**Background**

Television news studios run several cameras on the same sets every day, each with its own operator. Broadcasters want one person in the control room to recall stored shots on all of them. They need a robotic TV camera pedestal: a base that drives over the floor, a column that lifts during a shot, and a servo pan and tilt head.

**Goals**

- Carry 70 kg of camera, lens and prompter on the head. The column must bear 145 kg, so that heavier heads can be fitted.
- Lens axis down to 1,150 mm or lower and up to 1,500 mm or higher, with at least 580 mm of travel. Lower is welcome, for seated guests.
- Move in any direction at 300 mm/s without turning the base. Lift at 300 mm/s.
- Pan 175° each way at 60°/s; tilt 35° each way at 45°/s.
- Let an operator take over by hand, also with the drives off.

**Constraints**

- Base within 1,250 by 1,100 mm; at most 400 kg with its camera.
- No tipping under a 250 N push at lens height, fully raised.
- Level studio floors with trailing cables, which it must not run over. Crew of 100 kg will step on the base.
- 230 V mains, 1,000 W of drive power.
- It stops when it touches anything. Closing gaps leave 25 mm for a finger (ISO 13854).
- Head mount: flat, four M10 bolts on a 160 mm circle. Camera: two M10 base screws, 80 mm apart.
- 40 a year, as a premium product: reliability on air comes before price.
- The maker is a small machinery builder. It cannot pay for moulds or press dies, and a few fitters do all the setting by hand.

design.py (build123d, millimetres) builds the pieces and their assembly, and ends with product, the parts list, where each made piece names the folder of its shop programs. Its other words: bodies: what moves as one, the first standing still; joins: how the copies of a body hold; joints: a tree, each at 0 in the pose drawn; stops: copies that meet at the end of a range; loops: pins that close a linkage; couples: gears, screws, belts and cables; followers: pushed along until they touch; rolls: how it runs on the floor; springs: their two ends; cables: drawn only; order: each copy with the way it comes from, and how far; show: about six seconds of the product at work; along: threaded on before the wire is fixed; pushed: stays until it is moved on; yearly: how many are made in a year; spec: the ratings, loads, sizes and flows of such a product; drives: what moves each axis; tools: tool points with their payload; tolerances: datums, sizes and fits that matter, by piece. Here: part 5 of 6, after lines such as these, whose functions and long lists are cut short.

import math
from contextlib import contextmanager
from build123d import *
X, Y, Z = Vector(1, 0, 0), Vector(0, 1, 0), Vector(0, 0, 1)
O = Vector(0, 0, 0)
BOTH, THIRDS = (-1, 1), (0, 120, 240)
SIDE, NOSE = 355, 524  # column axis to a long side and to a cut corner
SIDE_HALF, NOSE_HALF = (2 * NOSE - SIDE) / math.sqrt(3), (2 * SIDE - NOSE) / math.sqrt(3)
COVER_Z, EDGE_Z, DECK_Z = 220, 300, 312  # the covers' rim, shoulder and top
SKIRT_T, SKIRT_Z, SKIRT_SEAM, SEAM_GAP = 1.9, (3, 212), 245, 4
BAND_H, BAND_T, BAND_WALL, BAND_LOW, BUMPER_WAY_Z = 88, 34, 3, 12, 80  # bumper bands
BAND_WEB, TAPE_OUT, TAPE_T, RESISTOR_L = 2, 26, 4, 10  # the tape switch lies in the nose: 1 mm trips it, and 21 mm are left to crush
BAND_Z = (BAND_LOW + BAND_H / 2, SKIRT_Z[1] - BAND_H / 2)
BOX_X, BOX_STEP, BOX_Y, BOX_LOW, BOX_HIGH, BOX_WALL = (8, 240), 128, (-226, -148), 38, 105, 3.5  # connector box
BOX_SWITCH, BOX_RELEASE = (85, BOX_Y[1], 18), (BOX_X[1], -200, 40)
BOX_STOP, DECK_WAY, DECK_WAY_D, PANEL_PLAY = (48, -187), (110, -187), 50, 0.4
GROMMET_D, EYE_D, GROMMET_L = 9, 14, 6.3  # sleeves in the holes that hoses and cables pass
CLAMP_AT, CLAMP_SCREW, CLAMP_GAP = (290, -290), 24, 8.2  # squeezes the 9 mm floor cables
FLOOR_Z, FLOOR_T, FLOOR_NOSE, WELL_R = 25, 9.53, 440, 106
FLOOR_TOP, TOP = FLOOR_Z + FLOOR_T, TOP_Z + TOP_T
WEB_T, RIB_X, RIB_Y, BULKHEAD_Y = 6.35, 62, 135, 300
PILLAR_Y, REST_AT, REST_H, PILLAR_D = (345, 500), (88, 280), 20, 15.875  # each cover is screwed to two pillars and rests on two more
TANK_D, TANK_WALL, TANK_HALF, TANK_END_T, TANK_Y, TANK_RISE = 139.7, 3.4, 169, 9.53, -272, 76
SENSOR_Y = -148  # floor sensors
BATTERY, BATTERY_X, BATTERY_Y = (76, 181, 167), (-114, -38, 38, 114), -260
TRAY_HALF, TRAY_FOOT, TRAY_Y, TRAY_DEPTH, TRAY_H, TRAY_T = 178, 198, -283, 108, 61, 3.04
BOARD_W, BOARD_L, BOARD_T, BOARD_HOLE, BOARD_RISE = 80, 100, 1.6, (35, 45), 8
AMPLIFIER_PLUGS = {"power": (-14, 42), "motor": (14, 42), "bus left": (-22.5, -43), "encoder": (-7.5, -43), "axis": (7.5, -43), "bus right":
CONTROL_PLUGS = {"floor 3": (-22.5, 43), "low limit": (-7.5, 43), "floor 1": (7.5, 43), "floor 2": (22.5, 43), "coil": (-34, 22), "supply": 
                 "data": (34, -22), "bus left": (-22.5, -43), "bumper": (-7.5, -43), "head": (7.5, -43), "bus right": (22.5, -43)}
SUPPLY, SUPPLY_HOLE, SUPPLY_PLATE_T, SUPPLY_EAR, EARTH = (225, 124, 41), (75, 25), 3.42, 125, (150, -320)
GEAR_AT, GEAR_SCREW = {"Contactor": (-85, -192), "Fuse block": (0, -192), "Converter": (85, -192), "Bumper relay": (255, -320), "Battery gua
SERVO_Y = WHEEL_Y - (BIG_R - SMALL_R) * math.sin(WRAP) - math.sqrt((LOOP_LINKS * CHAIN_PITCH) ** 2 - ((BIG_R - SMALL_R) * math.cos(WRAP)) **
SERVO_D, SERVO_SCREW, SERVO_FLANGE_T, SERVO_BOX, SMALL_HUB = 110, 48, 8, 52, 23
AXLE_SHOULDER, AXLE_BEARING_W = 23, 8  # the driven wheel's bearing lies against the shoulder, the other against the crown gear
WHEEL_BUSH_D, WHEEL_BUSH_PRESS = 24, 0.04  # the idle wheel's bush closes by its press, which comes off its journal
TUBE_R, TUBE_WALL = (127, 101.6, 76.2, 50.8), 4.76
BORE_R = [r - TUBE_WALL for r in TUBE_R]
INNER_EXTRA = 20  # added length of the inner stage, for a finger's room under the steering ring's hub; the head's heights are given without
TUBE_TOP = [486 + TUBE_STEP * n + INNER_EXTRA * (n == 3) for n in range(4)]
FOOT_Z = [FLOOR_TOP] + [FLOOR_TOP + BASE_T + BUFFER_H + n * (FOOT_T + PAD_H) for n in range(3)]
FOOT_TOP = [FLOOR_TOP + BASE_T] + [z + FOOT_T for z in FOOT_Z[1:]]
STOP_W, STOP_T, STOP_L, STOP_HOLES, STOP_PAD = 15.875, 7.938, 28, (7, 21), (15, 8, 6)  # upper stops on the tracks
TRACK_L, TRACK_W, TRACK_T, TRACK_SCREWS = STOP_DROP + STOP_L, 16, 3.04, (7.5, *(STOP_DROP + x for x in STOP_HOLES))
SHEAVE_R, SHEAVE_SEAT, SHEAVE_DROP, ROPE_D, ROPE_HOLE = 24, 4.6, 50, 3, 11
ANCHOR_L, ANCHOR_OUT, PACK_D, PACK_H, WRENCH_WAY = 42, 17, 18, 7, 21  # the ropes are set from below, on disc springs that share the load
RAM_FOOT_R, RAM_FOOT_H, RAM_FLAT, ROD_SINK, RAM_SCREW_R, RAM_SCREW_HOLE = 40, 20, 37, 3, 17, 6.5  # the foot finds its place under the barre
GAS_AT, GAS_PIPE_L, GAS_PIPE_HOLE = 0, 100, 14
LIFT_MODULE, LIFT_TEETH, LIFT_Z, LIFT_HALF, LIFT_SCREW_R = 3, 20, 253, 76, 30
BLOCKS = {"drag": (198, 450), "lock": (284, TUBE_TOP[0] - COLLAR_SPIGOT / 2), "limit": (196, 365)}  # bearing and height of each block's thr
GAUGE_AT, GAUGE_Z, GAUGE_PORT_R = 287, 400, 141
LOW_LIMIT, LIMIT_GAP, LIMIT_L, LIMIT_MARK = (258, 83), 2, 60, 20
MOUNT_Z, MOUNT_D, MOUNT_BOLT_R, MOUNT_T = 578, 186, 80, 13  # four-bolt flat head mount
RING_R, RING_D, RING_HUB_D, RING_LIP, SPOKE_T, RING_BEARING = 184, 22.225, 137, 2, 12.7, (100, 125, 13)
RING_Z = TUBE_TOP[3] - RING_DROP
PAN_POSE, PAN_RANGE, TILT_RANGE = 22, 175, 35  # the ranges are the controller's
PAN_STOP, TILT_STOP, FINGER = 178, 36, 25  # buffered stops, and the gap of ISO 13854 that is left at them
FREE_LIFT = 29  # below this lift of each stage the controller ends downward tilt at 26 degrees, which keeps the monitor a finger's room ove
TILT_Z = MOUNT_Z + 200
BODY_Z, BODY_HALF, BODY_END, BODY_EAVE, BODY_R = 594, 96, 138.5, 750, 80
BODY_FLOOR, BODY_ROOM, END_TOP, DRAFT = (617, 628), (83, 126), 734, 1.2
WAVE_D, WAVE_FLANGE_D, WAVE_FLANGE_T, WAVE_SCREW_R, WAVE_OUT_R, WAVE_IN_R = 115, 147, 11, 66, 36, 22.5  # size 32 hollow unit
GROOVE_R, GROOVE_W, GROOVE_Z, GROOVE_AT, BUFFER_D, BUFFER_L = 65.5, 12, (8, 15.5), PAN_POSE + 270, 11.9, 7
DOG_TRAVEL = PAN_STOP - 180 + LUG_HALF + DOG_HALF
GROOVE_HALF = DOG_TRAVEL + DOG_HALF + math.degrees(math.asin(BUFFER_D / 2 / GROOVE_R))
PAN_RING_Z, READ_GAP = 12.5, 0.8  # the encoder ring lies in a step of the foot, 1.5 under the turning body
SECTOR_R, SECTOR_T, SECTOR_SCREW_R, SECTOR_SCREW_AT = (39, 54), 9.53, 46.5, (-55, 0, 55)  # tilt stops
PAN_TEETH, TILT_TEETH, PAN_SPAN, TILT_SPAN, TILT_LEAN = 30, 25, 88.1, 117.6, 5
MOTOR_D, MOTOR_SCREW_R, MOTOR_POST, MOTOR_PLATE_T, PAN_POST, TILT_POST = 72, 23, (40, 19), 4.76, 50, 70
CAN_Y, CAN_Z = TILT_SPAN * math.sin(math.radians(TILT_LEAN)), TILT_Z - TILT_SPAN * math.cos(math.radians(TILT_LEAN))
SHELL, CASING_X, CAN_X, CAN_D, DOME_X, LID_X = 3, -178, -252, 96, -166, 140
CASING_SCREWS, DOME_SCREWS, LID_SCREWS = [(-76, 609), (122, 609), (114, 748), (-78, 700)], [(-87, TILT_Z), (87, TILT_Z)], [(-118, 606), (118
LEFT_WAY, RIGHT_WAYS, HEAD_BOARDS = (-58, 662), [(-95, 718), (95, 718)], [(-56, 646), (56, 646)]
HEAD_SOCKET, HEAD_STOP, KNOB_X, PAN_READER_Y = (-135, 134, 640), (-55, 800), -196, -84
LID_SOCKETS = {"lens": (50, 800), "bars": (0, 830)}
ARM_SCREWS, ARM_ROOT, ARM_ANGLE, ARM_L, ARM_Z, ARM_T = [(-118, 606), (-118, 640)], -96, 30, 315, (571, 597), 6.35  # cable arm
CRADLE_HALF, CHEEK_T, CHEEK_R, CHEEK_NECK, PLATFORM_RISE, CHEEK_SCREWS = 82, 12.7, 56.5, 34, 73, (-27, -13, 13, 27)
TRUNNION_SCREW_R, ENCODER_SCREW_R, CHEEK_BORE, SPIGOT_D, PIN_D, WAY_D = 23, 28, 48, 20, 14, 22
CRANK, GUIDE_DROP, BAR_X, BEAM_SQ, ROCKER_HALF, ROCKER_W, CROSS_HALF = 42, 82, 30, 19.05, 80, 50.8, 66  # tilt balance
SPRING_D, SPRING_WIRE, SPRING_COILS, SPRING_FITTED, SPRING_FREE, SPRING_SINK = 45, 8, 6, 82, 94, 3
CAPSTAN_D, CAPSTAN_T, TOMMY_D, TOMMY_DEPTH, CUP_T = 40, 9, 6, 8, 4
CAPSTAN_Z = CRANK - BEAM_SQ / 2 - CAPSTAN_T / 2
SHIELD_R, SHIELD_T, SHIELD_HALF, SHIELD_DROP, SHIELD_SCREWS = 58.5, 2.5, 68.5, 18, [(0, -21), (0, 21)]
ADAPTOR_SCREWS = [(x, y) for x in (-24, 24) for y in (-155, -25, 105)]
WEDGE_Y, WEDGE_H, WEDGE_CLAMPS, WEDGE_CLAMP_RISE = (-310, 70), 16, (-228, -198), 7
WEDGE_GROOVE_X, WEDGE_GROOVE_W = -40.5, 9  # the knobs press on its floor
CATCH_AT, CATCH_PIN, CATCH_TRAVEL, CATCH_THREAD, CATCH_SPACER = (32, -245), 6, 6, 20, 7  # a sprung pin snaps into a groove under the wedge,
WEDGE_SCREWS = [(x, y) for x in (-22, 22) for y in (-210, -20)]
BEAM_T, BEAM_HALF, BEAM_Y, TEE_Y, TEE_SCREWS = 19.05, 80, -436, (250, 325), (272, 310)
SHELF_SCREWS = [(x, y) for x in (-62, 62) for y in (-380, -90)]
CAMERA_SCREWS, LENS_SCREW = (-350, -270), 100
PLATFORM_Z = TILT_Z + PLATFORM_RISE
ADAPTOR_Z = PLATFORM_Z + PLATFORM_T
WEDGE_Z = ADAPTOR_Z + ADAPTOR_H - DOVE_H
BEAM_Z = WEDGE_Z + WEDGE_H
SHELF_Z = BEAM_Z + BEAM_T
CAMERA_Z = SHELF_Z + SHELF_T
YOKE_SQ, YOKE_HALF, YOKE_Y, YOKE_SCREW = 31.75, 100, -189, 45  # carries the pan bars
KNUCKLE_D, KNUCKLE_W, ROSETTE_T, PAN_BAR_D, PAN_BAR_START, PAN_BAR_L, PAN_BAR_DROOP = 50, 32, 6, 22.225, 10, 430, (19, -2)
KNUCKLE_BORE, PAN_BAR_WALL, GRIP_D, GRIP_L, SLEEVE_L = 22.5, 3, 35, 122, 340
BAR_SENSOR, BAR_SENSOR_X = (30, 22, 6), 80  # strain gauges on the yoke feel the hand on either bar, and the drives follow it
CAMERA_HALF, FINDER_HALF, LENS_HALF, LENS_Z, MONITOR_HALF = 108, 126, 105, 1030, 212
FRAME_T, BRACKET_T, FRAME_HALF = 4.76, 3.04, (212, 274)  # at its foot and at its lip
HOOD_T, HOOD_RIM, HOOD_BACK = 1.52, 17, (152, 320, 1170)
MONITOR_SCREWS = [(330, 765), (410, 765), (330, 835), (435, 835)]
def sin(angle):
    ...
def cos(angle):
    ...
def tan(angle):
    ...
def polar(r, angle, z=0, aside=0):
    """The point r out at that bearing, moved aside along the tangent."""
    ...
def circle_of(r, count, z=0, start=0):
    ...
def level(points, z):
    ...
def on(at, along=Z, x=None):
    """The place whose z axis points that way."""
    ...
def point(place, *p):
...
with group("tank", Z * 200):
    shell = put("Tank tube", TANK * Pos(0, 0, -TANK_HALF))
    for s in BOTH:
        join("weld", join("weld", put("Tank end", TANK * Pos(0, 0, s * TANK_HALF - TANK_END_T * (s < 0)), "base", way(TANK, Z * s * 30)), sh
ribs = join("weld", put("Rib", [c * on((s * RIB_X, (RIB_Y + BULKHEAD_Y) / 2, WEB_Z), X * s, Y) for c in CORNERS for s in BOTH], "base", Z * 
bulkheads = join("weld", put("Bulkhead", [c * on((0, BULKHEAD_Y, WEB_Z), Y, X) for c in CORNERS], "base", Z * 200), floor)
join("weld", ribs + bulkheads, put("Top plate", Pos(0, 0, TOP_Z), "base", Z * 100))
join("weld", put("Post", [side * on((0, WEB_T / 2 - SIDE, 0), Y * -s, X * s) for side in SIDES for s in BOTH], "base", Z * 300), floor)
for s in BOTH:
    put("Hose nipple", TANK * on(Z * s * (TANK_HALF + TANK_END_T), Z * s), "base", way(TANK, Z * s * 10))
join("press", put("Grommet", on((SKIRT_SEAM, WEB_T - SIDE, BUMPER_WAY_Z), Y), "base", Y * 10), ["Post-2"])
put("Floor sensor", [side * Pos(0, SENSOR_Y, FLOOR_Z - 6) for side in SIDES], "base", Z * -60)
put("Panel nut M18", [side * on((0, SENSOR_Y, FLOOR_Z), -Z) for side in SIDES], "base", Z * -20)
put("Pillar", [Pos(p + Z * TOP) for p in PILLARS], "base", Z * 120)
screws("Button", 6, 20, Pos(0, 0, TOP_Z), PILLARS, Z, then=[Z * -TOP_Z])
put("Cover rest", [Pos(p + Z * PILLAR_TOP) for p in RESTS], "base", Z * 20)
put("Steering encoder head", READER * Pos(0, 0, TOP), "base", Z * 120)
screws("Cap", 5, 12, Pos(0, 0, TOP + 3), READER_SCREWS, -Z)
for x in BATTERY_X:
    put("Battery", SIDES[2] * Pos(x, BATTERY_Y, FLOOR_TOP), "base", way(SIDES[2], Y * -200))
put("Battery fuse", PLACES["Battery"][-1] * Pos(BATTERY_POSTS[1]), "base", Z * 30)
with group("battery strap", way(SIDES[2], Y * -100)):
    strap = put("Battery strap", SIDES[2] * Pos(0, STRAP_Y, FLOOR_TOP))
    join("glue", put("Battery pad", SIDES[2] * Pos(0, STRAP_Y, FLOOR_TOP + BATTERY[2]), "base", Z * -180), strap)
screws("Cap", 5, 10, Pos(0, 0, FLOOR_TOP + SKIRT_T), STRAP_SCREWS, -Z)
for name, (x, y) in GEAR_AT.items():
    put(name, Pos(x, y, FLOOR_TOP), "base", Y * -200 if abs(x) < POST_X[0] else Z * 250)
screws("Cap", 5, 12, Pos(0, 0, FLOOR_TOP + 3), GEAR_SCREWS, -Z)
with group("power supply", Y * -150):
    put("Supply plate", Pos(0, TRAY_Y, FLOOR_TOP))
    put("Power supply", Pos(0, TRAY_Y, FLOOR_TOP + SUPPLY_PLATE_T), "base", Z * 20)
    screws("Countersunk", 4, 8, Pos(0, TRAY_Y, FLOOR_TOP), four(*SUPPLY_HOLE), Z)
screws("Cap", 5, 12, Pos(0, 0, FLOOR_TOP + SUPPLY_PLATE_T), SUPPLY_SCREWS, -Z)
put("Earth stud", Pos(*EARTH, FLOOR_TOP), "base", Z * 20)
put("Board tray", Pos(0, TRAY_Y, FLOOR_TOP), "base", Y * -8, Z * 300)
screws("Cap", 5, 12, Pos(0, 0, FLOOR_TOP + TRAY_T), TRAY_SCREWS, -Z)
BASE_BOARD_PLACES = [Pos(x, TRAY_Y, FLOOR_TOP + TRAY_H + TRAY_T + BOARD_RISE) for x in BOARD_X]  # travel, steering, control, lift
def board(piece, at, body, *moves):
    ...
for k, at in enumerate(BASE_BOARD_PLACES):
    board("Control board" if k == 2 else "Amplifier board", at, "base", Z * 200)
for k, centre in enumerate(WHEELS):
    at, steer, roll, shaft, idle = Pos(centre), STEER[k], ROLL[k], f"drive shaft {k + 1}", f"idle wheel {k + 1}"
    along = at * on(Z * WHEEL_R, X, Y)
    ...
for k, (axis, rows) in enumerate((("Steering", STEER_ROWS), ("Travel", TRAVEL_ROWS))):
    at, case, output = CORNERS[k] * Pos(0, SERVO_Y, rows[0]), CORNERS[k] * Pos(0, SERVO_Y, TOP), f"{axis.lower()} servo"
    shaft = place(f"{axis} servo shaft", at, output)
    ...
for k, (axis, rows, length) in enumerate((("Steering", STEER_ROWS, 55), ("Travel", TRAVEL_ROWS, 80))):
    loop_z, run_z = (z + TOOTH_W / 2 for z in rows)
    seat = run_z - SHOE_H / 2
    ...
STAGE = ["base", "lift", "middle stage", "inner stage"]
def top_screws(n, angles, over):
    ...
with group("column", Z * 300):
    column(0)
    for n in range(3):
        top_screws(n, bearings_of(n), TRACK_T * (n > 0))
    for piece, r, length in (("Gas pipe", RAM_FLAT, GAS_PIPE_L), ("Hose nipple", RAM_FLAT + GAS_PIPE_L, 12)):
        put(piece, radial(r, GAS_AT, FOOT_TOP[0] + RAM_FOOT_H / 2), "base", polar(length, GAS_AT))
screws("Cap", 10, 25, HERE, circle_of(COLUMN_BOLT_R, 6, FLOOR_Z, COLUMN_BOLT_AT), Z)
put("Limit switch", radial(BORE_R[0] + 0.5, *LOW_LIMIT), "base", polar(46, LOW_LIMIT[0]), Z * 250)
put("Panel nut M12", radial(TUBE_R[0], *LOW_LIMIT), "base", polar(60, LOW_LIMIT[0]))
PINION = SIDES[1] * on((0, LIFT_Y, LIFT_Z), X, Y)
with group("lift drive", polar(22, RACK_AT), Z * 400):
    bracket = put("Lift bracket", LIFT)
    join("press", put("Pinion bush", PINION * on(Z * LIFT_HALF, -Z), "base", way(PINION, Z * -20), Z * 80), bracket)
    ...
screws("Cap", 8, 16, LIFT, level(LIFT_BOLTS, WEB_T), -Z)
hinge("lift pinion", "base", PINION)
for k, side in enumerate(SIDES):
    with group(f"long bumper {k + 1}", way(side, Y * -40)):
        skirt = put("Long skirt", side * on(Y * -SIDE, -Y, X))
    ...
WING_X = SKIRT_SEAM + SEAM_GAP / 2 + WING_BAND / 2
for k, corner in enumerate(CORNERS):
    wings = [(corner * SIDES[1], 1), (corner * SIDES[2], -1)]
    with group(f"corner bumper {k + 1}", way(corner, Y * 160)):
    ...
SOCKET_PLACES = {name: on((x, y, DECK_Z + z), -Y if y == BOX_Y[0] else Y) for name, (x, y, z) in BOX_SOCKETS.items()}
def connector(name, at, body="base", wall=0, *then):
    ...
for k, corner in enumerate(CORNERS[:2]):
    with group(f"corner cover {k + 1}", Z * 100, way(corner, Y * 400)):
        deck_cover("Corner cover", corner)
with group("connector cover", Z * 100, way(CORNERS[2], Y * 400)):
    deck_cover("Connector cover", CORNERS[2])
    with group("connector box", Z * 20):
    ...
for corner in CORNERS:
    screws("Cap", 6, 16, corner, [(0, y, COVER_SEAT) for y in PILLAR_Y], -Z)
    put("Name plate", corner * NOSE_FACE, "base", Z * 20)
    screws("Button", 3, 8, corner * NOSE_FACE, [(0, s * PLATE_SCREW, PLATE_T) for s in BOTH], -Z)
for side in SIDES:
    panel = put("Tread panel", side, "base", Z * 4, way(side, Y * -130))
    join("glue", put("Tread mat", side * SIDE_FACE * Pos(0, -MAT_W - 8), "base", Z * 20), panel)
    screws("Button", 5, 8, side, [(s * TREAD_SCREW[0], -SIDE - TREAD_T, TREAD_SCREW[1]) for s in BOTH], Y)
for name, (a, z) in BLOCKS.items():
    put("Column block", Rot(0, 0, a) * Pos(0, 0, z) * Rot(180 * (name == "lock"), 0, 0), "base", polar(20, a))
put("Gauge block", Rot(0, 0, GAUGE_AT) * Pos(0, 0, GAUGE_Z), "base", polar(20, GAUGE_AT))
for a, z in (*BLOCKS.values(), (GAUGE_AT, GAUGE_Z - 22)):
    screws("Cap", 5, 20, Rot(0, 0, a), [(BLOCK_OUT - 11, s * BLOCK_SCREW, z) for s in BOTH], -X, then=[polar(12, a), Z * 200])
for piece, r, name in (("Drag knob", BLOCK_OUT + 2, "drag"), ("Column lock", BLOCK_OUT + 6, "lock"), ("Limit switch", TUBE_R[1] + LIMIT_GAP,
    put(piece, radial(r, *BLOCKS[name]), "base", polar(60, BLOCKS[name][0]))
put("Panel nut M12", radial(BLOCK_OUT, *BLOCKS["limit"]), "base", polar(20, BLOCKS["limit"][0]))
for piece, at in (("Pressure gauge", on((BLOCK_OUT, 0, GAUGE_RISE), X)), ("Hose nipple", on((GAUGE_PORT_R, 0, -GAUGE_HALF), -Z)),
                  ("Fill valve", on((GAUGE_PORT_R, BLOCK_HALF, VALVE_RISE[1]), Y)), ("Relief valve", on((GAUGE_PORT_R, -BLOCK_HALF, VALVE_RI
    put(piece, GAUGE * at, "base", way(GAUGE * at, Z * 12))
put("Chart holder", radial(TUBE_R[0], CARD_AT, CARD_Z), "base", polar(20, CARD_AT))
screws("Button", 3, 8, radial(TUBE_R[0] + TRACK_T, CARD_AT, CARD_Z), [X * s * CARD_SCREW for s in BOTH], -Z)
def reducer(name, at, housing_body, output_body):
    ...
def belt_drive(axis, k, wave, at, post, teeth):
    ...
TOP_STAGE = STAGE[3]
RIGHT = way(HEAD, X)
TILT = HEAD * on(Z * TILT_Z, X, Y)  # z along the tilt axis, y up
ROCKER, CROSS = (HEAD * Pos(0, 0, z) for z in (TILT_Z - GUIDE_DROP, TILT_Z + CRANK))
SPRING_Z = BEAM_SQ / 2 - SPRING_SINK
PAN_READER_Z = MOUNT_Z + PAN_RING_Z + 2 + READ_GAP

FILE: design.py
with group("head", Z * 60):
    casting = put("Head body", HEAD, "pan")
    reducer("pan", HEAD * PAN_WAVE, "pan", TOP_STAGE)
    with group("head foot", Z * -120):
        foot = put("Head foot", HEAD_SEAT * Pos(0, 0, MOUNT_Z), TOP_STAGE)
        join("glue", put("Cable liner", HEAD_SEAT * Pos(0, 0, MOUNT_Z), TOP_STAGE, Z * 30) + put("Pan encoder ring", HEAD_SEAT * Pos(0, 0, MOUNT_Z + PAN_RING_Z), TOP_STAGE, Z * 100), foot)
        GROOVE = HEAD_SEAT * Rot(0, 0, GROOVE_AT) * Pos(0, 0, MOUNT_Z + GROOVE_Z[0])
        PAN_BUFFERS = join("glue", put("Pan buffer", [GROOVE * Pos(polar(GROOVE_R, s * GROOVE_HALF)) for s in BOTH], TOP_STAGE, Z * 100), foot)
        shoe = put("Pan stop shoe", GROOVE, "pan stop", Z * 100)
    screws("Cap", 5, 16, HEAD, circle_of(WAVE_OUT_R, 12, MOUNT_Z + 6), Z, TOP_STAGE)
    plate = put("Head plate", Pos(0, 0, TUBE_TOP[3]), TOP_STAGE, Z * -20)
    screws("Countersunk", 10, 25, HEAD_SEAT, circle_of(MOUNT_BOLT_R, 4, MOUNT_Z - MOUNT_T, 45), Z, TOP_STAGE)
    with group("steering ring", Z * -50):
        hoop = put("Steering ring", Pos(0, 0, RING_Z), "ring")
        spokes = [join("weld", put("Ring spoke", Rot(0, 0, a - 45) * on(Z * TUBE_TOP[3], -Y, X), "ring", polar(-10, a - 45), Z * 40), hoop)[0] for a in THIRDS]
        hub = put("Ring hub", Pos(0, 0, TUBE_TOP[3]), "ring", Z * 30)
        join("weld", spokes, hub)
        rings = unit("Ring bearing inner ring", "Ring bearing outer ring", Pos(0, 0, TUBE_TOP[3]), TOP_STAGE, "ring", Z * -45)
    join("press", rings[0], plate)
    join("glue", rings[1], hub)  # retaining compound
    put("Pan encoder head", HEAD * Pos(0, PAN_READER_Y, PAN_READER_Z), "pan", Z * 280)
    put("Panel nut M12", HEAD * Pos(0, PAN_READER_Y, BODY_FLOOR[1]), "pan", Z * 280)
    belt_drive("Pan", 1, HEAD * PAN_WAVE, HEAD * PAN_MOTOR, PAN_POST, PAN_TEETH)
    with group("balance guide", Z * 200):
        guide = put("Balance guide", ROCKER, "balance guide")
        for s in BOTH:
            for at in (on(X * s * ROCKER_HALF, X * -s), on((s * BAR_X, 0, -BEAM_SQ / 2))):
                join("press", put("Balance bush", ROCKER * at, "balance guide", way(ROCKER * at, Z * -20)), guide)
    for s in BOTH:
        join("press", put("Pivot pin", ROCKER * on(X * s * BODY_HALF, X * -s), "pan", RIGHT * s * 40), casting)
    reducer("tilt", HEAD * TILT_WAVE, "pan", "tilt")
    with group("drive cheek", RIGHT * 5, Z * 150):
        cheek_plate = put("Drive cheek", TILT * Pos(0, 0, -CRADLE_HALF), "tilt")
        join("press", put("Pivot pin", CROSS * on(X * -CRADLE_HALF, X), "tilt", RIGHT * -40), cheek_plate)
    screws("Cap", 5, 14, TILT * Pos(0, 0, CHEEK_T - 5.5 - CRADLE_HALF), OUTPUT_SCREWS, -Z, "tilt")
    coils = put("Balance spring", [ROCKER * Pos(s * BAR_X, 0, SPRING_Z) for s in BOTH], "balance guide", Z * 160)
    put("Spring cup", [ROCKER * Pos(s * BAR_X, 0, SPRING_Z + SPRING_FITTED) for s in BOTH], "balance bars", Z * 70)
    with group("cross member", RIGHT * 15, Z * 60):
        member = put("Cross member", CROSS, "balance bars")
        for s in BOTH:
            join("press", put("Balance bush", CROSS * on(X * s * CROSS_HALF, X * -s), "balance bars", RIGHT * s * 20), member)
    capstans = put("Balance capstan", [HEAD * Pos(s * BAR_X, 0, TILT_Z + CAPSTAN_Z) for s in BOTH], "balance bars", way(HEAD, Y * -160))
    bars = put("Balance bar", [CROSS * Pos(s * BAR_X, 0, BEAM_SQ / 2) for s in BOTH], "balance bars", Z * 180)  # drawn as set, with no joint
    join("press", put("Capstan pin", [HEAD * on((s * BAR_X, TOMMY_DEPTH - CAPSTAN_D / 2, TILT_Z + CAPSTAN_Z), Y) for s in BOTH], "balance bars", way(HEAD, Y * -34)) * 2, bars + capstans)
    join("press", put("Cup stop pin", [CROSS * on((s * BAR_X, -10, BEAM_SQ / 2 - CUP_STOP), Y) for s in BOTH], "balance bars", way(HEAD, Y * -34)), bars)  # driven in between the slack coils
    put("Drag screw", [CROSS * on((s * BAR_X, -5.98 - 6, 0), -Y) for s in BOTH], "balance bars", way(HEAD, Y * -160))  # each keeps its bar as set
    cheek_plate = put("Idle cheek", TILT * Pos(0, 0, CRADLE_HALF - CHEEK_T), "tilt", Z * 150)
    join("press", put("Pivot pin", CROSS * on(X * CRADLE_HALF, -X), "tilt", RIGHT * 50), cheek_plate)
    trunnion = put("Trunnion", TILT * Pos(0, 0, CRADLE_HALF), "tilt", RIGHT * 30)
    screws("Cap", 5, 16, TILT, circle_of(TRUNNION_SCREW_R, 4, CRADLE_HALF + 6, 45), -Z, "tilt")
    put("Tilt stop", TILT * on(Z * CRADLE_HALF, Z, -Y), "tilt", RIGHT * 50)
    screws("Countersunk", 5, 20, TILT, sector_screws(-90, CRADLE_HALF + SECTOR_T), -Z, "tilt", lock=True)
    with group("bearing cap", RIGHT * 40):
        cap = put("Bearing cap", TILT * Pos(0, 0, BODY_HALF), "pan")
        rings = bearing("6005", TILT * Pos(0, 0, BODY_HALF), "tilt", "pan", RIGHT * -20)
        at = TILT * on(Z * (BODY_HALF - 2), -Z, Y)
        stop = put("Tilt stop", at, "pan", RIGHT * -20)
        screws("Countersunk", 5, 20, at, sector_screws(0, SECTOR_T), -Z, "pan", lock=True)
        ends = [(s * (90 - TILT_STOP / 2), s) for s in BOTH]
        join("glue", put("Stop pad", [at * on(polar(SECTOR_SCREW_R, a, SECTOR_T - STOP_PAD[1] / 2, -s * STOP_PAD[2] / 2), polar(s, a + 90), polar(1, a)) for a, s in ends], "pan", RIGHT * -20), stop)
    join("press", rings[0] + rings[1], trunnion + cap)
    screws("Cap", 5, 16, TILT, circle_of(WAVE_SCREW_R, 6, BODY_HALF + 8, 15), -Z, "pan")
    join("glue", unit("Tilt encoder", "Tilt encoder hub", TILT * Pos(0, 0, BODY_HALF + 14), "pan", "tilt", RIGHT * 20)[1], trunnion)  # the hub has its own clamping ring
    screws("Button", 3, 8, TILT, circle_of(ENCODER_SCREW_R, 2, BODY_HALF + 16), -Z, "pan")
    belt_drive("Tilt", 2, HEAD * TILT_WAVE, HEAD * TILT_MOTOR, TILT_POST, TILT_TEETH)
    for at in HEAD_BOARD_PLACES:
        board("Amplifier board", HEAD * at, "pan", RIGHT * 30)
    with group("drive casing", RIGHT * -170):
        put("Drive casing", HEAD, "pan")
        connector("head", HEAD * on(HEAD_SOCKET, Y), "pan", SHELL, RIGHT * 80)
        join("glue", put("Panel nut M8", HEAD * Pos(KNOB_X, CAN_Y, CAN_Z + CAN_D / 2 - 4), "pan", Z * -20, RIGHT * 130), ["Drive casing-1"])
        put("Brake release", HEAD * Pos(KNOB_X, CAN_Y, CAN_Z + LEVER_R[1] + 0.5 + KNOBS["Brake release"][1]), "pan", Z * 80)
    put("Tilt dome", HEAD, "pan", RIGHT * -170)
    with group("amplifier cover", RIGHT * 60):
        put("Amplifier cover", HEAD, "pan")
        put("Stop button", HEAD * STOP_PLACE, "pan", RIGHT * 40)
        put("Panel nut M16", HEAD * STOP_PLACE * on(Z * -SHELL, -Z), "pan", RIGHT * -50)
        for name, at in LID_PLACES.items():
            connector(name, HEAD * at, "pan", SHELL, RIGHT * -40)
    for s, points in ((-1, CASING_SCREWS + DOME_SCREWS), (1, LID_SCREWS)):
        screws("Cap", 4, 12, HEAD, [(s * (BODY_HALF + 5), y, z) for y, z in points], X * -s, "pan")
    arm = put("Cable arm", HEAD, "pan", RIGHT * -200)
    join("press", put("Cable eye grommet", [HEAD * ARM * on(eye - X * ARM_T, -X) for eye in ARM_EYES], "pan", way(HEAD * ARM, X * -10)), arm)
    screws("Cap", 6, 16, HEAD, [(-BODY_HALF - ARM_T, y, z) for y, z in ARM_SCREWS], X, "pan", lock=True)
    dowels(6, 20, HEAD, level(PLATFORM_DOWELS, PLATFORM_Z + 11), -Z, "tilt", ["Drive cheek-1", "Idle cheek-1"])
    with group("tilt platform", Z * 160):
        put("Tilt platform", HEAD * Pos(0, 0, PLATFORM_Z), "tilt")
        put("Cradle shield", HEAD * Pos(0, 0, TILT_Z), "tilt", Z * -20)
        screws("Cap", 4, 12, HEAD, level(SHIELD_SCREWS, PLATFORM_Z - 5), Z, "tilt", lock=True)
    screws("Cap", 5, 20, HEAD, level(PLATFORM_SCREWS, ADAPTOR_Z - 5.5), -Z, "tilt")
    for end in ENDS:
        put("Head shroud", HEAD * end, "pan", way(HEAD * end, Y * 160))
        screws("Button", 4, 8, HEAD * end, [p + way(END_WALL, Y * HOOD_T) for p in SHROUD_SCREWS], way(END_WALL, -Y), "pan")
    YOKE = HEAD * Pos(0, YOKE_Y, PLATFORM_Z - YOKE_SQ / 2)
    with group("yoke", Z * -30):
        yoke = put("Pan bar yoke", YOKE, "tilt")
        join("glue", put("Bar sensor", [YOKE * Pos(s * BAR_SENSOR_X, 0, YOKE_SQ / 2) for s in BOTH], "tilt", Z * 20), yoke)
    screws("Cap", 8, 20, HEAD, level(YOKE_SCREWS, ADAPTOR_Z - 8.5), -Z, "tilt")
    put("Wedge adaptor", HEAD * Pos(0, 0, ADAPTOR_Z), "tilt", Z * 20)
    screws("Cap", 8, 20, HEAD, level(ADAPTOR_SCREWS, WEDGE_Z - 8.5), -Z, "tilt")
    CATCH_PLACE = HEAD * on((*CATCH_AT, ADAPTOR_Z - CATCH_SPACER), -Z)
    put("Catch spacer", CATCH_PLACE * Pos(0, 0, -CATCH_SPACER), "tilt", Z * -20)
    catch = unit("Catch body", "Catch pin", CATCH_PLACE, "tilt", "catch", Z * -40)
top_screws(3, bearings_of(3), TRACK_T)
top_screws(3, bearings_of(2), 0)
hinge("ring", TOP_STAGE, Pos(0, 0, RING_Z))
hinge("pan", TOP_STAGE, HEAD_SEAT * Pos(0, 0, BODY_Z), range=[-PAN_RANGE, PAN_RANGE])
hinge("pan stop", TOP_STAGE, GROOVE, range=[-DOG_TRAVEL, DOG_TRAVEL], lifts_off=True)
STOPS += [{"joint": "pan stop", "at": s * DOG_TRAVEL, "between": shoe + [buffer]} for s, buffer in zip(BOTH, PAN_BUFFERS)]
hinge("tilt", "pan", TILT, range=[-TILT_RANGE, TILT_RANGE], after={"lift": FREE_LIFT})
JOINTS.append({"name": "catch", "type": "slide", "on": "tilt", "moves": "catch", "at": CATCH_PLACE.position, "axis": -Z, "range": [0, CATCH_TRAVEL]})
hinge("balance guide", "pan", ROCKER * on(O, X))
JOINTS.append({"name": "balance bars", "type": "slide", "on": "balance guide", "moves": "balance bars", "at": ROCKER.position, "axis": Z})
SPRINGS += [{"copy": coil, "from": ["balance guide", point(ROCKER, s * BAR_X, 0, SPRING_Z)], "to": ["balance bars", point(ROCKER, s * BAR_X, 0, SPRING_Z + SPRING_FITTED)]} for coil, s in zip(coils, BOTH)]

# Pan bars
BARS, DEMAND = [], Pos(0, 0, 175) * Rot(0, 0, 25)
for s, droop, grip, length in zip(BOTH, PAN_BAR_DROOP, ("Pan bar grip", "Pan bar sleeve"), (GRIP_L, SLEEVE_L)):
    at = YOKE * on(X * s * (YOKE_HALF + ROSETTE_T), X * s, Vector(0, -cos(droop), -sin(droop)))
    BARS.append(at * on((PAN_BAR_START, 0, KNUCKLE_W / 2), X, -Z))
    join("glue", put("Rosette", YOKE * on(X * s * YOKE_HALF, X * s, Y), "tilt", RIGHT * s * 20), yoke)  # the pegs carry the torque; the glue keeps it on when the bar is off
    with group(f"pan bar {len(BARS)}", RIGHT * s * 40):
        knuckle = put("Pan bar knuckle", at, "tilt")
        bar = join("weld", put("Pan bar", BARS[-1], "tilt", way(at, X * 30)), knuckle)
        join("glue", put("Rosette", at * Rot(180, 0, 0), "tilt", RIGHT * s * -20), knuckle)
        if s < 0:
            join("clamp", put("Zoom demand", BARS[0] * DEMAND, "tilt", way(at, X * 300)), bar)
        join("glue", put(grip, BARS[-1] * Pos(0, 0, PAN_BAR_L - length - 4), "tilt", way(at, X * (length + 20))), bar)
        join("press", put("Pan bar cap", BARS[-1] * Pos(0, 0, PAN_BAR_L), "tilt", way(at, X * 15)), bar)
    put("Wing screw", at * Pos(0, 0, KNUCKLE_W), "tilt", RIGHT * s * 60)

# Camera and lens slide on as one load, with the tilt brake shut; the prompter is hung on afterwards
with group("load", way(HEAD, Y * 600)):
    put("Wedge plate", HEAD * Pos(0, 0, WEDGE_Z), "tilt")
    put("Prompter beam", HEAD * Pos(0, 0, BEAM_Z), "tilt", Z * 20)
    screws("Cap", 8, 25, HEAD, level(WEDGE_SCREWS, SHELF_Z - 8.5), -Z, "tilt")
    put("Camera plate", HEAD * Pos(0, 0, SHELF_Z), "tilt", Z * 20)
    screws("Cap", 6, 20, HEAD, level(SHELF_SCREWS, CAMERA_Z - 7), -Z, "tilt")
    gear = lambda *pieces: [name for piece in pieces for name in place(piece, HEAD, "tilt")]
    finder = gear("Viewfinder base", "Viewfinder", "Viewfinder bezel", "Viewfinder screen", "Viewfinder handle")
    step(gear("Camera", "Camera panel", "Camera handles") + finder + place("Camera rail", [HEAD * Pos(s * (CAMERA_HALF + 1.5), 0) for s in BOTH], "tilt"), Z * 20)
    screws("Cap", 10, 45, HEAD, [(0, y, BEAM_Z) for y in CAMERA_SCREWS], Z, "tilt")
    connector("camera", HEAD * on(CAMERA_PLUG, -X), "tilt")
    step(gear("Lens", "Lens hood"), way(HEAD, Y * 400))
    screws("Cap", 10, 30, HEAD, [(0, LENS_SCREW, BEAM_Z)], Z, "tilt")
STEPS[-1][-1]["aside"] = {catch[1][0]: Z * -CATCH_TRAVEL}
put("Wedge knob", [HEAD * on((WEDGE_GROOVE_X - KNOBS["Wedge knob"][1], y, WEDGE_Z + WEDGE_CLAMP_RISE), -X) for y in WEDGE_CLAMPS], "tilt", RIGHT * -30)
for s, piece in zip(BOTH, ("Left bracket", "Right bracket")):
    put(piece, HEAD, "tilt", RIGHT * s * 40)
    screws("Button", 8, 16, HEAD, [(s * (MONITOR_HALF + BRACKET_T), y, BEAM_Z + BEAM_T / 2) for y in TEE_SCREWS], X * -s, "tilt", lock=True)
GLAZING = HEAD * MIRROR
with group("hood", way(GLAZING, Y * 400)):
    frame = put("Mirror frame", GLAZING * Pos(0, 0, -FRAME_T), "tilt")
    pad = join("glue", put("Mirror pad", GLAZING, "tilt", way(GLAZING, Z * 20)), frame)
    join("glue", put("Mirror", GLAZING * Pos(0, 0, 1), "tilt", way(GLAZING, Z * 20)), pad)
    put("Prompter hood", GLAZING, "tilt", way(GLAZING, Z * 20))
    screws("Button", 4, 6, GLAZING, level(HOOD_HOLES, HOOD_T), -Z, "tilt", lock=True)
screws("Button", 4, 8, GLAZING, level(TAB_HOLES, -FRAME_T - BRACKET_T), Z, "tilt", lock=True)
step(gear("Monitor", "Monitor screen"), Z * -300)
for s in BOTH:
    screws("Button", 6, 12, HEAD, [(s * (MONITOR_HALF + BRACKET_T), y, z) for y, z in MONITOR_SCREWS], X * -s, "tilt", lock=True)


def copies(name, piece):
    return [where * piece for where in PLACES[name]]


# ---- Cables, ropes and hoses
# Rails: mains 230 V 3 A, from the box's socket to the fused supply, with earth to the chassis stud.
#   48 V 12.5 A from the supply to the fuse block's live bus. Four 12 V 17 Ah batteries float on it through a 30 A fuse on their plus post and the battery guard,
#   which limits their charge to 4 A and cuts them off at 42 V.
#   48 V drives, 30 A at peak, from that bus through the contactor to the second bus, whose fuses feed the amplifiers: lift 15 A, travel 10 A, steering 5 A, head 10 A.
#   12 V 3 A from the converter, behind a 2 A fuse and the main switch, to the bumper relay and the control board, and on with RS-485 along the bus leads; each board makes its own 5 V.
#   The bus ends at the lens socket, and commands the lens's own zoom and focus servos, which the camera feeds.
# Each of the travel, steering, lift, pan and tilt motors has an amplifier: "motor" carries armature (20 A at peak for the lift, else 10 A) and brake, "encoder" the motor's encoder.
#   "axis" takes the steering, pan and tilt output encoders. "hand" takes the steering ring's encoder (pan) and the pan bars' sensors (tilt), and puts them on the bus:
#   by hand, the steering servo follows the ring, and pan and tilt follow the force on the bars.
# The control board reads three floor sensors, two column limits, the bumper relay and the studio's RS-422 line, and switches the contactor's coil.
#   Both stop buttons and the bumper relay, which watches all 24 tapes through their 8k2 end plug, lie in series with that coil: each drops the drives' rail, and the brakes close.
#   The release button then feeds the travel brake from the live bus, behind a 2 A fuse, for as long as it is held; the tilt brake is lifted by its knob, and the lift brake stays shut.
# A lead of several cores is one cable here, its return included

CABLES = []
RED, ORANGE, BLUE, SIGNAL, EARTHED = "red plastic", "orange plastic", "blue plastic", "grey plastic", "green plastic"

def cable(d, finish, *route):
    """A route is corners, which are rounded; (body, place) says what carries those that follow."""
    body, frame, corners = "base", HERE, []
    for item in route:
        if isinstance(tuple(item)[0], str):
            body, frame = item
        else:
            corners.append((body, point(frame, Vector(item))))
    legs = [b[1] - a[1] for a, b in zip(corners, corners[1:])]
    turns = [0] + [tan(a.get_angle(b) / 2) + 1e-3 for a, b in zip(legs, legs[1:])] + [0]
    radii = [min(0.96 * leg.length / (a + b + 1e-3), (40 if finish == RUBBER else 4) * d) for leg, a, b in zip(legs, turns, turns[1:])]
    through = [[*corners[0], legs[0].normalized()]]
    for k, (body, at) in enumerate(corners[1:-1]):
        before, after, back = legs[k].normalized(), legs[k + 1].normalized(), min(radii[k:k + 2]) * turns[k + 1]
        through += [[body, at - before * back, before], [body, at + after * back, after]] if back > 0.5 else [[body, at, after]]
    CABLES.append({"d": d, "finish": finish, "through": through + [[*corners[-1], legs[-1].normalized()]]})


def plug(at, name, rise, pin=0):
    """From a board's plug straight up."""
    x, y = (CONTROL_PLUGS if at is CONTROL else AMPLIFIER_PLUGS)[name]
    return [point(at, x + pin, y, BOARD_T + h) for h in (0, rise)]


def into(*where):
    return plug(*where)[::-1]


def around(r, first, last, z):
    count = math.ceil(abs(last - first) / 20)
    return [polar(r, first + (last - first) * k / count, z) for k in range(count + 1)]


def behind(name, reach, pin=0):
    """From a socket's pins into the connector box."""
    return [point(SOCKET_PLACES[name], 0, 0, -SOCKET_DEPTH - h) + X * pin for h in (0, reach)]


def before(at, reach):
    return [point(at, 0, 0, PLUG_L + h) for h in (0, reach)]


# Column ropes and gas hoses
for n in (1, 2):
    sheave_z = TUBE_TOP[n] - SHEAVE_DROP
    for anchor, lifted in zip(rope_points(n, 1), rope_points(n, -1)):
        centre, onward = (anchor + lifted) / 2 + Z * sheave_z, (lifted - anchor).normalized()
        over = [[centre + (Z * sin(a) - onward * cos(a)) * SHEAVE_R, Z * cos(a) + onward * sin(a)] for a in range(0, 181, 45)]
        CABLES.append({"d": ROPE_D, "finish": ZINC, "through": [[STAGE[n - 1], anchor + Z * (FOOT_Z[n - 1] - ANCHOR_OUT + ANCHOR_L + TERMINAL_H - SWAGE_L), Z], *[[STAGE[n], *p] for p in over],
                                                                            [STAGE[n + 1], lifted + Z * (FOOT_TOP[n + 1] + TERMINAL_H), -Z]]})
GAS_Z, TANK_Z = FOOT_TOP[0] + RAM_FOOT_H / 2, FLOOR_TOP + TANK_RISE
FROM_TANK = [(TANK_HALF + TANK_END_T + 14, TANK_Y, TANK_Z), (222, TANK_Y, TANK_Z), (222, TANK_Y, GAS_Z), (180, -202, GAS_Z), (66, -152, GAS_Z)]
cable(6, BLUE, *[point(SIDES[1], -x, y, z) for x, y, z in FROM_TANK[:-1]], polar(200, GAS_AT, GAS_Z), polar(RAM_FLAT + GAS_PIPE_L + 14, GAS_AT, GAS_Z))
cable(6, BLUE, *[point(SIDES[1], *p) for p in FROM_TANK], *around(GAUGE_PORT_R, 398, GAUGE_AT, 125), polar(GAUGE_PORT_R, GAUGE_AT, GAUGE_Z - GAUGE_HALF - 14))

# Supply
TRAVEL, STEERING, CONTROL, LIFTING = BASE_BOARD_PLACES


def terminal(name, x, y, rise):
    return [Vector(GEAR_AT[name]) + Vector(x, y, z) for z in (FLOOR_TOP + GEAR_H[name], rise)]


def supply(y, reach):
    return [Vector(SUPPLY[0] / 2 - 17 + x, TRAY_Y + y, FLOOR_TOP + SUPPLY_PLATE_T + 24) for x in (0, reach)]


def post(k, side, rise=0):
    return point(SIDES[2], BATTERY_X[k] + side, BATTERY_Y + BATTERY[1] / 2 - 13, FLOOR_TOP + BATTERY[2] - 8 + rise)


cable(6, RUBBER, *behind("mains", 20), (165, -196, 332), (124, -196, 332), (124, -200, 84), (140, -255, 84), (150, -305, 70), *supply(-25, 32)[::-1])
cable(3, EARTHED, *supply(EARTH[1] - TRAY_Y, EARTH[0] - SUPPLY[0] / 2 + 17), (*EARTH, FLOOR_TOP + 14))
cable(4, RED, *supply(45, 30), (126, -211, 62), (100, -211, 84), *terminal("Fuse block", 22, -13, 84)[::-1])
cable(4, BLUE, *supply(33, 42), (138, -200, 62), (104, -196, 88), *terminal("Fuse block", 22, 0, 88)[::-1])
for k in range(3):
    cable(5, RED, post(k, 30, -3), post(k + 1, -30, -3))
cable(5, RED, post(3, 24, FUSE_H), post(3, 24, FUSE_H + 24), *around(139, 200, 240, 194), (-120, -215, 194), *terminal("Battery guard", 8, 8, 194)[::-1])
cable(5, RED, *terminal("Battery guard", 20, -8, 184), *terminal("Fuse block", -22, 13, 184)[::-1])
cable(3, BLUE, *terminal("Battery guard", 20, 8, 176), *terminal("Fuse block", 0, 13, 176)[::-1])
cable(5, BLUE, post(0, -24), post(0, -24, 20), *around(133, 135, 258, 194), *terminal("Fuse block", -11, 13, 194)[::-1])
cable(5, RED, *terminal("Fuse block", -22, 0, 108), *terminal("Contactor", 20, 0, 108)[::-1])
cable(5, RED, *terminal("Contactor", 6, 0, 118), *terminal("Fuse block", -11, 0, 118)[::-1])
SWITCH_X, SWITCH_Y, SWITCH_Z = Vector(BOX_SWITCH) + Vector(6.3, -22, DECK_Z)
cable(3, RED, *terminal("Fuse block", 22, 13, 200), (102, SWITCH_Y, 200), (102, SWITCH_Y, SWITCH_Z - 3), (SWITCH_X, SWITCH_Y, SWITCH_Z - 3))
cable(3, RED, (SWITCH_X, SWITCH_Y, SWITCH_Z + 3), (110, SWITCH_Y, SWITCH_Z + 3), (110, SWITCH_Y, 186), *terminal("Converter", -18, 12, 186)[::-1])
cable(3, BLUE, *terminal("Converter", -24, 5, 78), *terminal("Fuse block", 11, 6, 78)[::-1])
cable(3, RED, *terminal("Converter", -18, -12, 112), (22, -228, 134), (-2, -240, 134), (-2, -262, 134), *into(CONTROL, "supply", 26))
cable(3, RED, *terminal("Converter", 20, -12, 150), *terminal("Bumper relay", 0, 14, 150)[::-1])
cable(3, SIGNAL, *plug(CONTROL, "coil", 50), *terminal("Bumper relay", -20, 0, 158)[::-1])
cable(3, SIGNAL, *terminal("Bumper relay", -20, 14, 122), (190, -226, 122), (6, -226, 122), *terminal("Contactor", 20, -14, 122)[::-1])
for k, (x, end) in enumerate(((113, terminal("Fuse block", 0, -13, 222)[::-1]), (107, into(TRAVEL, "motor", 110, -8))), 1):
    y, z = BOX_RELEASE[1] + 3 * (1 - k), DECK_Z + BOX_RELEASE[2]
    cable(3, ORANGE, (BOX_X[1] - 28, y, z), (200, y, z), (200, y - 6, 326), (x, y - 6, 326), (x, y - 6, end[0].Z), *end)
cable(5, RED, *plug(TRAVEL, "power", 54), *terminal("Fuse block", -22, -13, 162)[::-1])
cable(5, RED, *plug(STEERING, "power", 40), *terminal("Fuse block", -11, -13, 148)[::-1])
cable(7, RED, *plug(LIFTING, "power", 66), *terminal("Fuse block", 9, -13, 174)[::-1])
cable(5, RED, *behind("head", 18, -3), (162, -176, 332), (100, -182, 332), (100, -182, 215), *terminal("Fuse block", 0, 0, 215)[::-1])

# Control and sensors
cable(5, RUBBER, behind("camera in", 0)[0], behind("camera out", 0)[0])
cable(4, SIGNAL, *behind("head", 18, 3), (168, -176, 322), (116, -178, 322), (116, -178, 212), *into(CONTROL, "head", 104))
cable(4, SIGNAL, *behind("data", 28), (185, -188, 322), (124, -187, 322), (124, -187, 205), *into(CONTROL, "data", 97))
cable(3, SIGNAL, *behind("column", 14), (108, -202, 198), *into(CONTROL, "high limit", 90))
cable(3, SIGNAL, (BOX_STOP[0] + 7, BOX_STOP[1], DECK_Z + BOX_LOW - 19), (96, -194, 331), (96, -194, 186), *into(CONTROL, "stop", 78))
cable(3, SIGNAL, *[p + Z * 5 for p in behind("head", 26)], (165, -184, 340), (106, -188, 340), (106, -188, 192), *[p - Y * 4 for p in into(CONTROL, "stop", 84)])
for left, right in zip(BASE_BOARD_PLACES, BASE_BOARD_PLACES[1:]):
    cable(3, SIGNAL, *plug(left, "bus right", 22), *into(right, "bus left", 22))
SENSORS = [[point(side, 0, SENSOR_Y, z) for z in (FLOOR_Z + 44, 98)] for side in SIDES]
cable(3, SIGNAL, *SENSORS[0], (42, -195, 98), (48, -222, 140), *into(CONTROL, "floor 1", 32))
cable(3, SIGNAL, *SENSORS[1], *around(141, 375, 295, 98), (62, -185, 140), *into(CONTROL, "floor 2", 32))
cable(3, SIGNAL, *SENSORS[2], *around(143, 165, 258, 98), (12, -178, 112), (20, -205, 142), *into(CONTROL, "floor 3", 34))
cable(3, SIGNAL, *[polar(r, *LOW_LIMIT) for r in (BORE_R[0] + 0.5 + LIMIT_L, 222)], (30, -218, 104), (35, -222, 142), *into(CONTROL, "low limit", 34))
TAPE_Y, LONG_END, WING_END = -SIDE - SKIRT_T - TAPE_OUT - TAPE_T / 2, TAPES["Long"] / 2, WING_X - TAPES["Short"] / 2
LOW_TAPE, HIGH_TAPE = BAND_Z
cable(2, SIGNAL, (LONG_END, TAPE_Y, LOW_TAPE - 4), (SKIRT_SEAM, TAPE_Y, LOW_TAPE - 4), (SKIRT_SEAM, TAPE_Y, LOW_TAPE - 22), (SKIRT_SEAM, -366, LOW_TAPE - 22), (SKIRT_SEAM, -366, BUMPER_WAY_Z), (SKIRT_SEAM, GEAR_AT["Bumper relay"][1] - 20, BUMPER_WAY_Z))
cable(2, SIGNAL, (WING_END, TAPE_Y, LOW_TAPE), (SKIRT_SEAM, TAPE_Y, LOW_TAPE), (SKIRT_SEAM, TAPE_Y, HIGH_TAPE), (WING_END, TAPE_Y, HIGH_TAPE))
cable(3, SIGNAL, *terminal("Bumper relay", -20, -14, 128), (185, -341, 128), (60, -341, 128), *into(CONTROL, "bumper", 20))
for z in BAND_Z:
    for k, side in enumerate(SIDES):
        for s, corner in ((-1, CORNERS[1]), (1, CORNERS[2])):
            if (k, s) != (0, 1):
                cable(2, SIGNAL, ("base", side), (s * LONG_END, TAPE_Y, z), (s * WING_END, TAPE_Y, z))
            cable(2, SIGNAL, ("base", side), (s * (WING_END + TAPES["Short"]), TAPE_Y, z), (s * (SIDE_HALF - (TAPE_Y + SIDE) * tan(MITRE)), TAPE_Y, z),
                  point(corner, s * TAPES["Nose"] / 2, NOSE - SIDE - TAPE_Y, z))


# Base servos

def servo_box(angle, aside, z):
    return [polar(134, angle + 16, z), polar(134, angle, z, aside), polar(134, angle, TOP - 107, aside), polar(SERVO_Y - SERVO_BOX, angle, TOP - 107, aside)]


def lift_servo(back, r, z):
    at = point(PINION, 0, -r, -LIFT_HALF - WEB_T - back)
    return [(at.X, at.Y, z), at]


cable(6, ORANGE, *plug(TRAVEL, "motor", 38), (-112, -180, 146), polar(136, 242, 146), *servo_box(210, 8, 146))
cable(4, SIGNAL, *plug(TRAVEL, "encoder", 47), (-120, -180, 155), polar(136, 242, 155), *servo_box(210, -8, 155))
cable(6, ORANGE, *plug(STEERING, "motor", 26), *around(143, 252, 122, 126), *servo_box(90, 8, 126))
cable(4, SIGNAL, *plug(STEERING, "encoder", 38), *around(143, 250, 122, 136), *servo_box(90, -8, 136))
cable(3, SIGNAL, *plug(STEERING, "axis", 60), (0, -340, 168), (200, -340, 190), (290, -250, 190), *[point(READER, 0, y, 190) for y in (-32, -9)])
cable(6, ORANGE, *plug(LIFTING, "motor", 90), *lift_servo(140, 36, 198))
cable(4, SIGNAL, *plug(LIFTING, "encoder", 96), (175, -205, 204), *lift_servo(175, 30, 204))

# Inside the head
TILT_BOARD, PAN_BOARD = HEAD_BOARD_PLACES
IN_HEAD, ON_CRADLE = ("pan", HEAD), ("tilt", HEAD)
ACROSS = [(-68, *LEFT_WAY), (-30, -80, 712), (40, *RIGHT_WAYS[0])]


def strand(k, *corners):
    """The k-th of six leads that run side by side."""
    return [Vector(p) + Vector(0, 6 * cos(60 * k), 6 * sin(60 * k)) for p in corners]


def across(k):
    return strand(k, (-116 - 4 * (k % 2), *LEFT_WAY), *ACROSS, (131 - 3 * (k % 3), *RIGHT_WAYS[0]))


def head_socket(x, z):
    return [Vector(HEAD_SOCKET) + Vector(x, -SOCKET_DEPTH - h, z) for h in (0, 18)] + [(-122 + x, 66, LEFT_WAY[1] + 2 * z - 6 * (z == 0))]


cable(5, RED, IN_HEAD, *head_socket(-3, 0), *across(3), *into(TILT_BOARD, "power", 25, -4))
cable(3, SIGNAL, IN_HEAD, *head_socket(3, 3), *across(1), (124, -30, 690), *into(TILT_BOARD, "bus left", 18))
cable(4, ORANGE, IN_HEAD, *[point(TILT_MOTOR, polar(r, 114, z)) for r, z in ((MOTOR_D / 2, 46), (40.5, 38), (40.5, -6))], point(TILT_MOTOR, -62, 37, -8), (-152, LEFT_WAY[0] + 6, LEFT_WAY[1]), *across(0), *into(TILT_BOARD, "motor", 25))
cable(3, SIGNAL, IN_HEAD, *[point(TILT_MOTOR, polar(r, 235, z)) for r, z in ((24, 72), (40.5, 72), (40.5, -2))], (-166, -61, 694), (-135, -61, 690), (-135, -61, 668), *across(2), (120, -30, 700), *into(TILT_BOARD, "encoder", 14))
cable(3, SIGNAL, IN_HEAD, *[(x, *LID_SOCKETS["bars"]) for x in (LID_X - SOCKET_DEPTH, 116)], (118, -30, 800), (118, -32, 720), *into(TILT_BOARD, "hand", 22))
cable(3, SIGNAL, IN_HEAD, *[(x, *LID_SOCKETS["lens"]) for x in (LID_X - SOCKET_DEPTH, 116)], (118, 60, 720), *into(PAN_BOARD, "bus left", 20))
cable(3, SIGNAL, IN_HEAD, *head_socket(3, -3), *across(5), *[point(STOP_PLACE, 3, y, -16) for y in (-36, -6.3)])
cable(3, SIGNAL, IN_HEAD, *head_socket(-2, 5), (-112, *LEFT_WAY), *ACROSS, (120, *RIGHT_WAYS[0]), *[point(STOP_PLACE, -3, y, -21) for y in (-30, -6.3)])
cable(4, RED, IN_HEAD, *plug(TILT_BOARD, "power", 28, 4), *into(PAN_BOARD, "power", 28))
cable(3, SIGNAL, IN_HEAD, *plug(TILT_BOARD, "bus right", 22), *into(PAN_BOARD, "bus right", 22))
cable(3, SIGNAL, IN_HEAD, (BODY_HALF + 22, 0, TILT_Z - 23), (BODY_HALF + 22, 0, 720), (133, -4, 690), *into(TILT_BOARD, "axis", 27))
FRONT_WAY = [(x, *RIGHT_WAYS[1]) for x in (66, 131)]
cable(4, ORANGE, IN_HEAD, point(PAN_MOTOR, MOTOR_D / 2, 0, 34), *strand(4, *FRONT_WAY), *into(PAN_BOARD, "motor", 26))
cable(3, SIGNAL, IN_HEAD, *[point(PAN_MOTOR, x, 0, 62) for x in (24, 46)], *strand(1, *FRONT_WAY), (133, 112, 690), *into(PAN_BOARD, "encoder", 27))
cable(3, SIGNAL, IN_HEAD, *[(0, PAN_READER_Y, z) for z in (PAN_READER_Z + 55, 668)], (66, -55, 668), (66, 101, 668), *strand(0, *FRONT_WAY), (124, 110, 690), *into(PAN_BOARD, "axis", 18))
cable(3, SIGNAL, (TOP_STAGE, HERE), *[(x, 0, TUBE_TOP[3] + NECK / 2) for x in (RING_BEARING[0] / 2, 0)], IN_HEAD, (0, 0, 678), (66, 45, 678), (66, 89, 690), *strand(3, *FRONT_WAY), *into(PAN_BOARD, "hand", 25))

# The twin loop from the box to the cable arm has slack for the whole lift and pan
LOOP = [("base", (300, -70, 410)), ("base", (322, -140, 445)), (STAGE[1], (130, -190, 452)), (STAGE[1], (-50, -275, 452)), (STAGE[2], (-215, -292, 460)), (STAGE[2], (-345, -200, 480)), (TOP_STAGE, (-372, -50, 525 + INNER_EXTRA))]


def loop(socket, eye, drop):
    slack = [item for body, p in LOOP for item in ((body, HERE), Vector(p) - Z * drop)]
    return [*before(SOCKET_PLACES[socket], 62 - 1.5 * drop), *slack, IN_HEAD, point(ARM, eye - X * 45), point(ARM, eye + X * 34)]


cable(9, RUBBER, *loop("head", ARM_EYES[0], 0), (-165, 232, 615), *before(on(HEAD_SOCKET, Y), 38)[::-1])
cable(8, RUBBER, *loop("camera out", ARM_EYES[1], 10), (-190, 135, 603), (-186, 40, 603), (-186, -30, 598), (-186, -64, 610), (-186, -64, 745), (-176, -100, 830), ON_CRADLE, *before(on(CAMERA_PLUG, -X), 30)[::-1])
cable(4, RUBBER, *[polar(r, *BLOCKS["limit"]) for r in (TUBE_R[1] + LIMIT_GAP + LIMIT_L, 205)], (-190, -130, 324), (-149, -232, 319), (-65, -308, 313), (40, -296, 312), (108, -300, 330), *before(SOCKET_PLACES["column"], 0)[:1])
cable(4, RUBBER, ("tilt", BARS[0] * DEMAND), (124, 0, 0), (150, 0, 0), ON_CRADLE, (40, -350, 690), (90, -290, 700), (100, -240, 885), (116, -30, 900), (116, -10, 975), (98, -10, 975))  # zoom demand to lens
cable(4, RUBBER, IN_HEAD, *before(LID_PLACES["lens"], 45), (235, 20, 900), ON_CRADLE, (150, -10, 1008), (98, -10, 1008))  # head to lens
SENSOR_Z, SENSOR_BACK = PLATFORM_Z + BAR_SENSOR[2] / 2, YOKE_Y - BAR_SENSOR[1] / 2
cable(3, RUBBER, IN_HEAD, *before(LID_PLACES["bars"], 30), (190, -70, 880), ON_CRADLE, (BAR_SENSOR_X + 35, YOKE_Y + 40, SENSOR_Z + 30), (BAR_SENSOR_X, YOKE_Y, SENSOR_Z + 25), (BAR_SENSOR_X, YOKE_Y, PLATFORM_Z + BAR_SENSOR[2]))
cable(3, RUBBER, ON_CRADLE, *[(s * BAR_SENSOR_X, SENSOR_BACK - out, SENSOR_Z) for s, out in ((-1, 0), (-1, 10), (1, 10), (1, 0))])  # from one bar sensor to the other
cable(6, RUBBER, ON_CRADLE, (85, -100, 945), (130, -100, 945), (130, 200, 880), (130, 270, 800), (130, 306, 800))  # camera to prompter
for k, (name, tail) in enumerate((("mains", [(640, -440, 4.5), (440, -420, 4.5), (345, -500, 4.5), (370, -590, 4.5)]), ("data", [(760, -400, 4.5)]), ("camera in", [(740, -240, 4.5)]))):
    aside = 10 * (k - 1)
    edge = [polar(r, -33, z, 1.2 * aside) for r, z in ((500, 310), (575, 305), (585, 4.5), (650, 4.5))]
    cable(9, RUBBER, *before(SOCKET_PLACES[name], 54 - 7 * k), *[point(CLAMP_PLACE, x, aside, CLAMP_GAP / 2 + 0.2) for x in (-50, 60)], *edge, *tail)

if __name__ == "__main__":
    assembly = Compound(children=[
        *copies("Floor plate", make_floor_plate()),  # Floor plate
        *copies("Tank tube", make_tank_tube()),  # Tank tube
        *copies("Tank end", make_tank_end()),  # Tank end
        *copies("Rib", make_rib()),  # Rib
        *copies("Bulkhead", make_bulkhead()),  # Bulkhead
        *copies("Top plate", make_top_plate()),  # Top plate
        *copies("Post", make_post()),  # Post
        *copies("Hose nipple", make_gas_fitting(14)),  # Hose nipple
        *copies("Grommet", make_grommet(6.4, GROMMET_D)),  # Grommet
        *copies("Floor sensor", make_barrel_sensor(18, 50)),  # Floor sensor
        *copies("Panel nut M18", make_panel_nut(18)),  # Panel nut M18
        *copies("Pillar", make_pillar()),  # Pillar
        *copies("Button screw M6x20", make_button_screw(6, 20)),  # Button screw M6x20
        *copies("Cover rest", make_buffer(REST_H)),  # Cover rest
        *copies("Steering encoder head", make_steering_reader()),  # Steering encoder head
        *copies("Cap screw M5x12", make_cap_screw(5, 12)),  # Cap screw M5x12
        *copies("Battery", make_battery()),  # Battery
        *copies("Battery fuse", make_battery_fuse()),  # Battery fuse
        *copies("Battery strap", make_battery_strap()),  # Battery strap
        *copies("Battery pad", make_battery_pad()),  # Battery pad
        *copies("Cap screw M5x10", make_cap_screw(5, 10)),  # Cap screw M5x10
        *copies("Contactor", make_switchgear(GEAR_H["Contactor"])),  # Contactor
        *copies("Fuse block", make_switchgear(GEAR_H["Fuse block"])),  # Fuse block
        *copies("Converter", make_switchgear(GEAR_H["Converter"])),  # Converter
        *copies("Bumper relay", make_switchgear(GEAR_H["Bumper relay"])),  # Bumper relay
        *copies("Battery guard", make_switchgear(GEAR_H["Battery guard"])),  # Battery guard
        *copies("Supply plate", make_supply_plate()),  # Supply plate
        *copies("Power supply", make_power_supply()),  # Power supply
        *copies("Countersunk screw M4x8", make_countersunk_screw(4, 8)),  # Countersunk screw M4x8
        *copies("Earth stud", make_standoff(5, 14)),  # Earth stud
        *copies("Board tray", make_board_tray()),  # Board tray
        *copies("Standoff M3x8", make_standoff(3, 8)),  # Standoff M3x8
        *copies("Amplifier board", make_amplifier_board()),  # Amplifier board
        *copies("Cap screw M3x6", make_cap_screw(3, 6)),  # Cap screw M3x6
        *copies("Control board", make_control_board()),  # Control board
        *copies("Wheel housing", make_wheel_housing()),  # Wheel housing
        *copies("Bearing 16004 inner ring", make_inner_ring(20, 42, AXLE_BEARING_W)),  # Bearing 16004 inner ring
        *copies("Bearing 16004 outer ring", make_outer_ring(20, 42, AXLE_BEARING_W)),  # Bearing 16004 outer ring
        *copies("Axle", make_axle()),  # Axle
        *copies("Key 6x6x12", make_key(6, 6, 12)),  # Key 6x6x12
        *copies("Crown gear", make_crown_gear()),  # Crown gear
        *copies("Axle cap", make_axle_cap()),  # Axle cap
        *copies("Countersunk screw M4x12", make_countersunk_screw(4, 12)),  # Countersunk screw M4x12
        *copies("Steering spindle", make_steering_spindle()),  # Steering spindle
        *copies("Bearing 6902 inner ring", make_inner_ring(15, 28, 7)),  # Bearing 6902 inner ring
        *copies("Bearing 6902 outer ring", make_outer_ring(15, 28, 7)),  # Bearing 6902 outer ring
        *copies("Drive shaft", make_drive_shaft()),  # Drive shaft
        *copies("Bevel pinion", make_bevel_pinion()),  # Bevel pinion
        *copies("Pinion pin", make_pin(4, 24)),  # Pinion pin
        *copies("Cap screw M5x16", make_cap_screw(5, 16)),  # Cap screw M5x16
        *copies("Steering hub", make_steering_hub()),  # Steering hub
        *copies("Taper bearing cup", make_taper_bearing_cup()),  # Taper bearing cup
        *copies("Taper bearing cone", make_taper_bearing_cone()),  # Taper bearing cone
        *copies("Spindle seal", make_ring(45, 68, 7)),  # Spindle seal
        *copies("Wheel spacer", make_ring(20.05, 24, 4)),  # Wheel spacer
        *copies("Key 6x6x22", make_key(6, 6, 22)),  # Key 6x6x22
        *copies("Driven wheel", make_driven_wheel()),  # Driven wheel
        *copies("Tyre", make_tyre()),  # Tyre
        *copies("Idle wheel", make_idle_wheel()),  # Idle wheel
        *copies("Wheel bush", make_ring(20.05, WHEEL_BUSH_D + WHEEL_BUSH_PRESS, 32.6)),  # Wheel bush
        *copies("Axle washer", make_ring(8.4, 30, 2)),  # Axle washer
        *copies("Large washer M8", make_ring(8.4, 24, 2)),  # Large washer M8
        *copies("Button screw M8x12 with thread lock", make_button_screw(8, 12)),  # Button screw M8x12 with thread lock
        *copies("Hexagon screw M8x25", make_hexagon_screw(8, 25)),  # Hexagon screw M8x25
        *copies("Key 12x8x22", make_key(12, 8, 22)),  # Key 12x8x22
        *copies("Steering sprocket", make_steering_sprocket()),  # Steering sprocket
        *copies("Spindle lock nut", make_lock_nut()),  # Spindle lock nut
        *copies("Key 5x5x22", make_key(5, 5, 22)),  # Key 5x5x22
        *copies("Travel sprocket", make_travel_sprocket()),  # Travel sprocket
        *copies("Large washer M6", make_ring(6.4, 18, 1.6)),  # Large washer M6
        *copies("Button screw M6x12 with thread lock", make_button_screw(6, 12)),  # Button screw M6x12 with thread lock
        *copies("Steering encoder ring", make_ring(84, 98, 2)),  # Steering encoder ring
        *copies("Steering servo shaft", make_servo_shaft()),  # Steering servo shaft
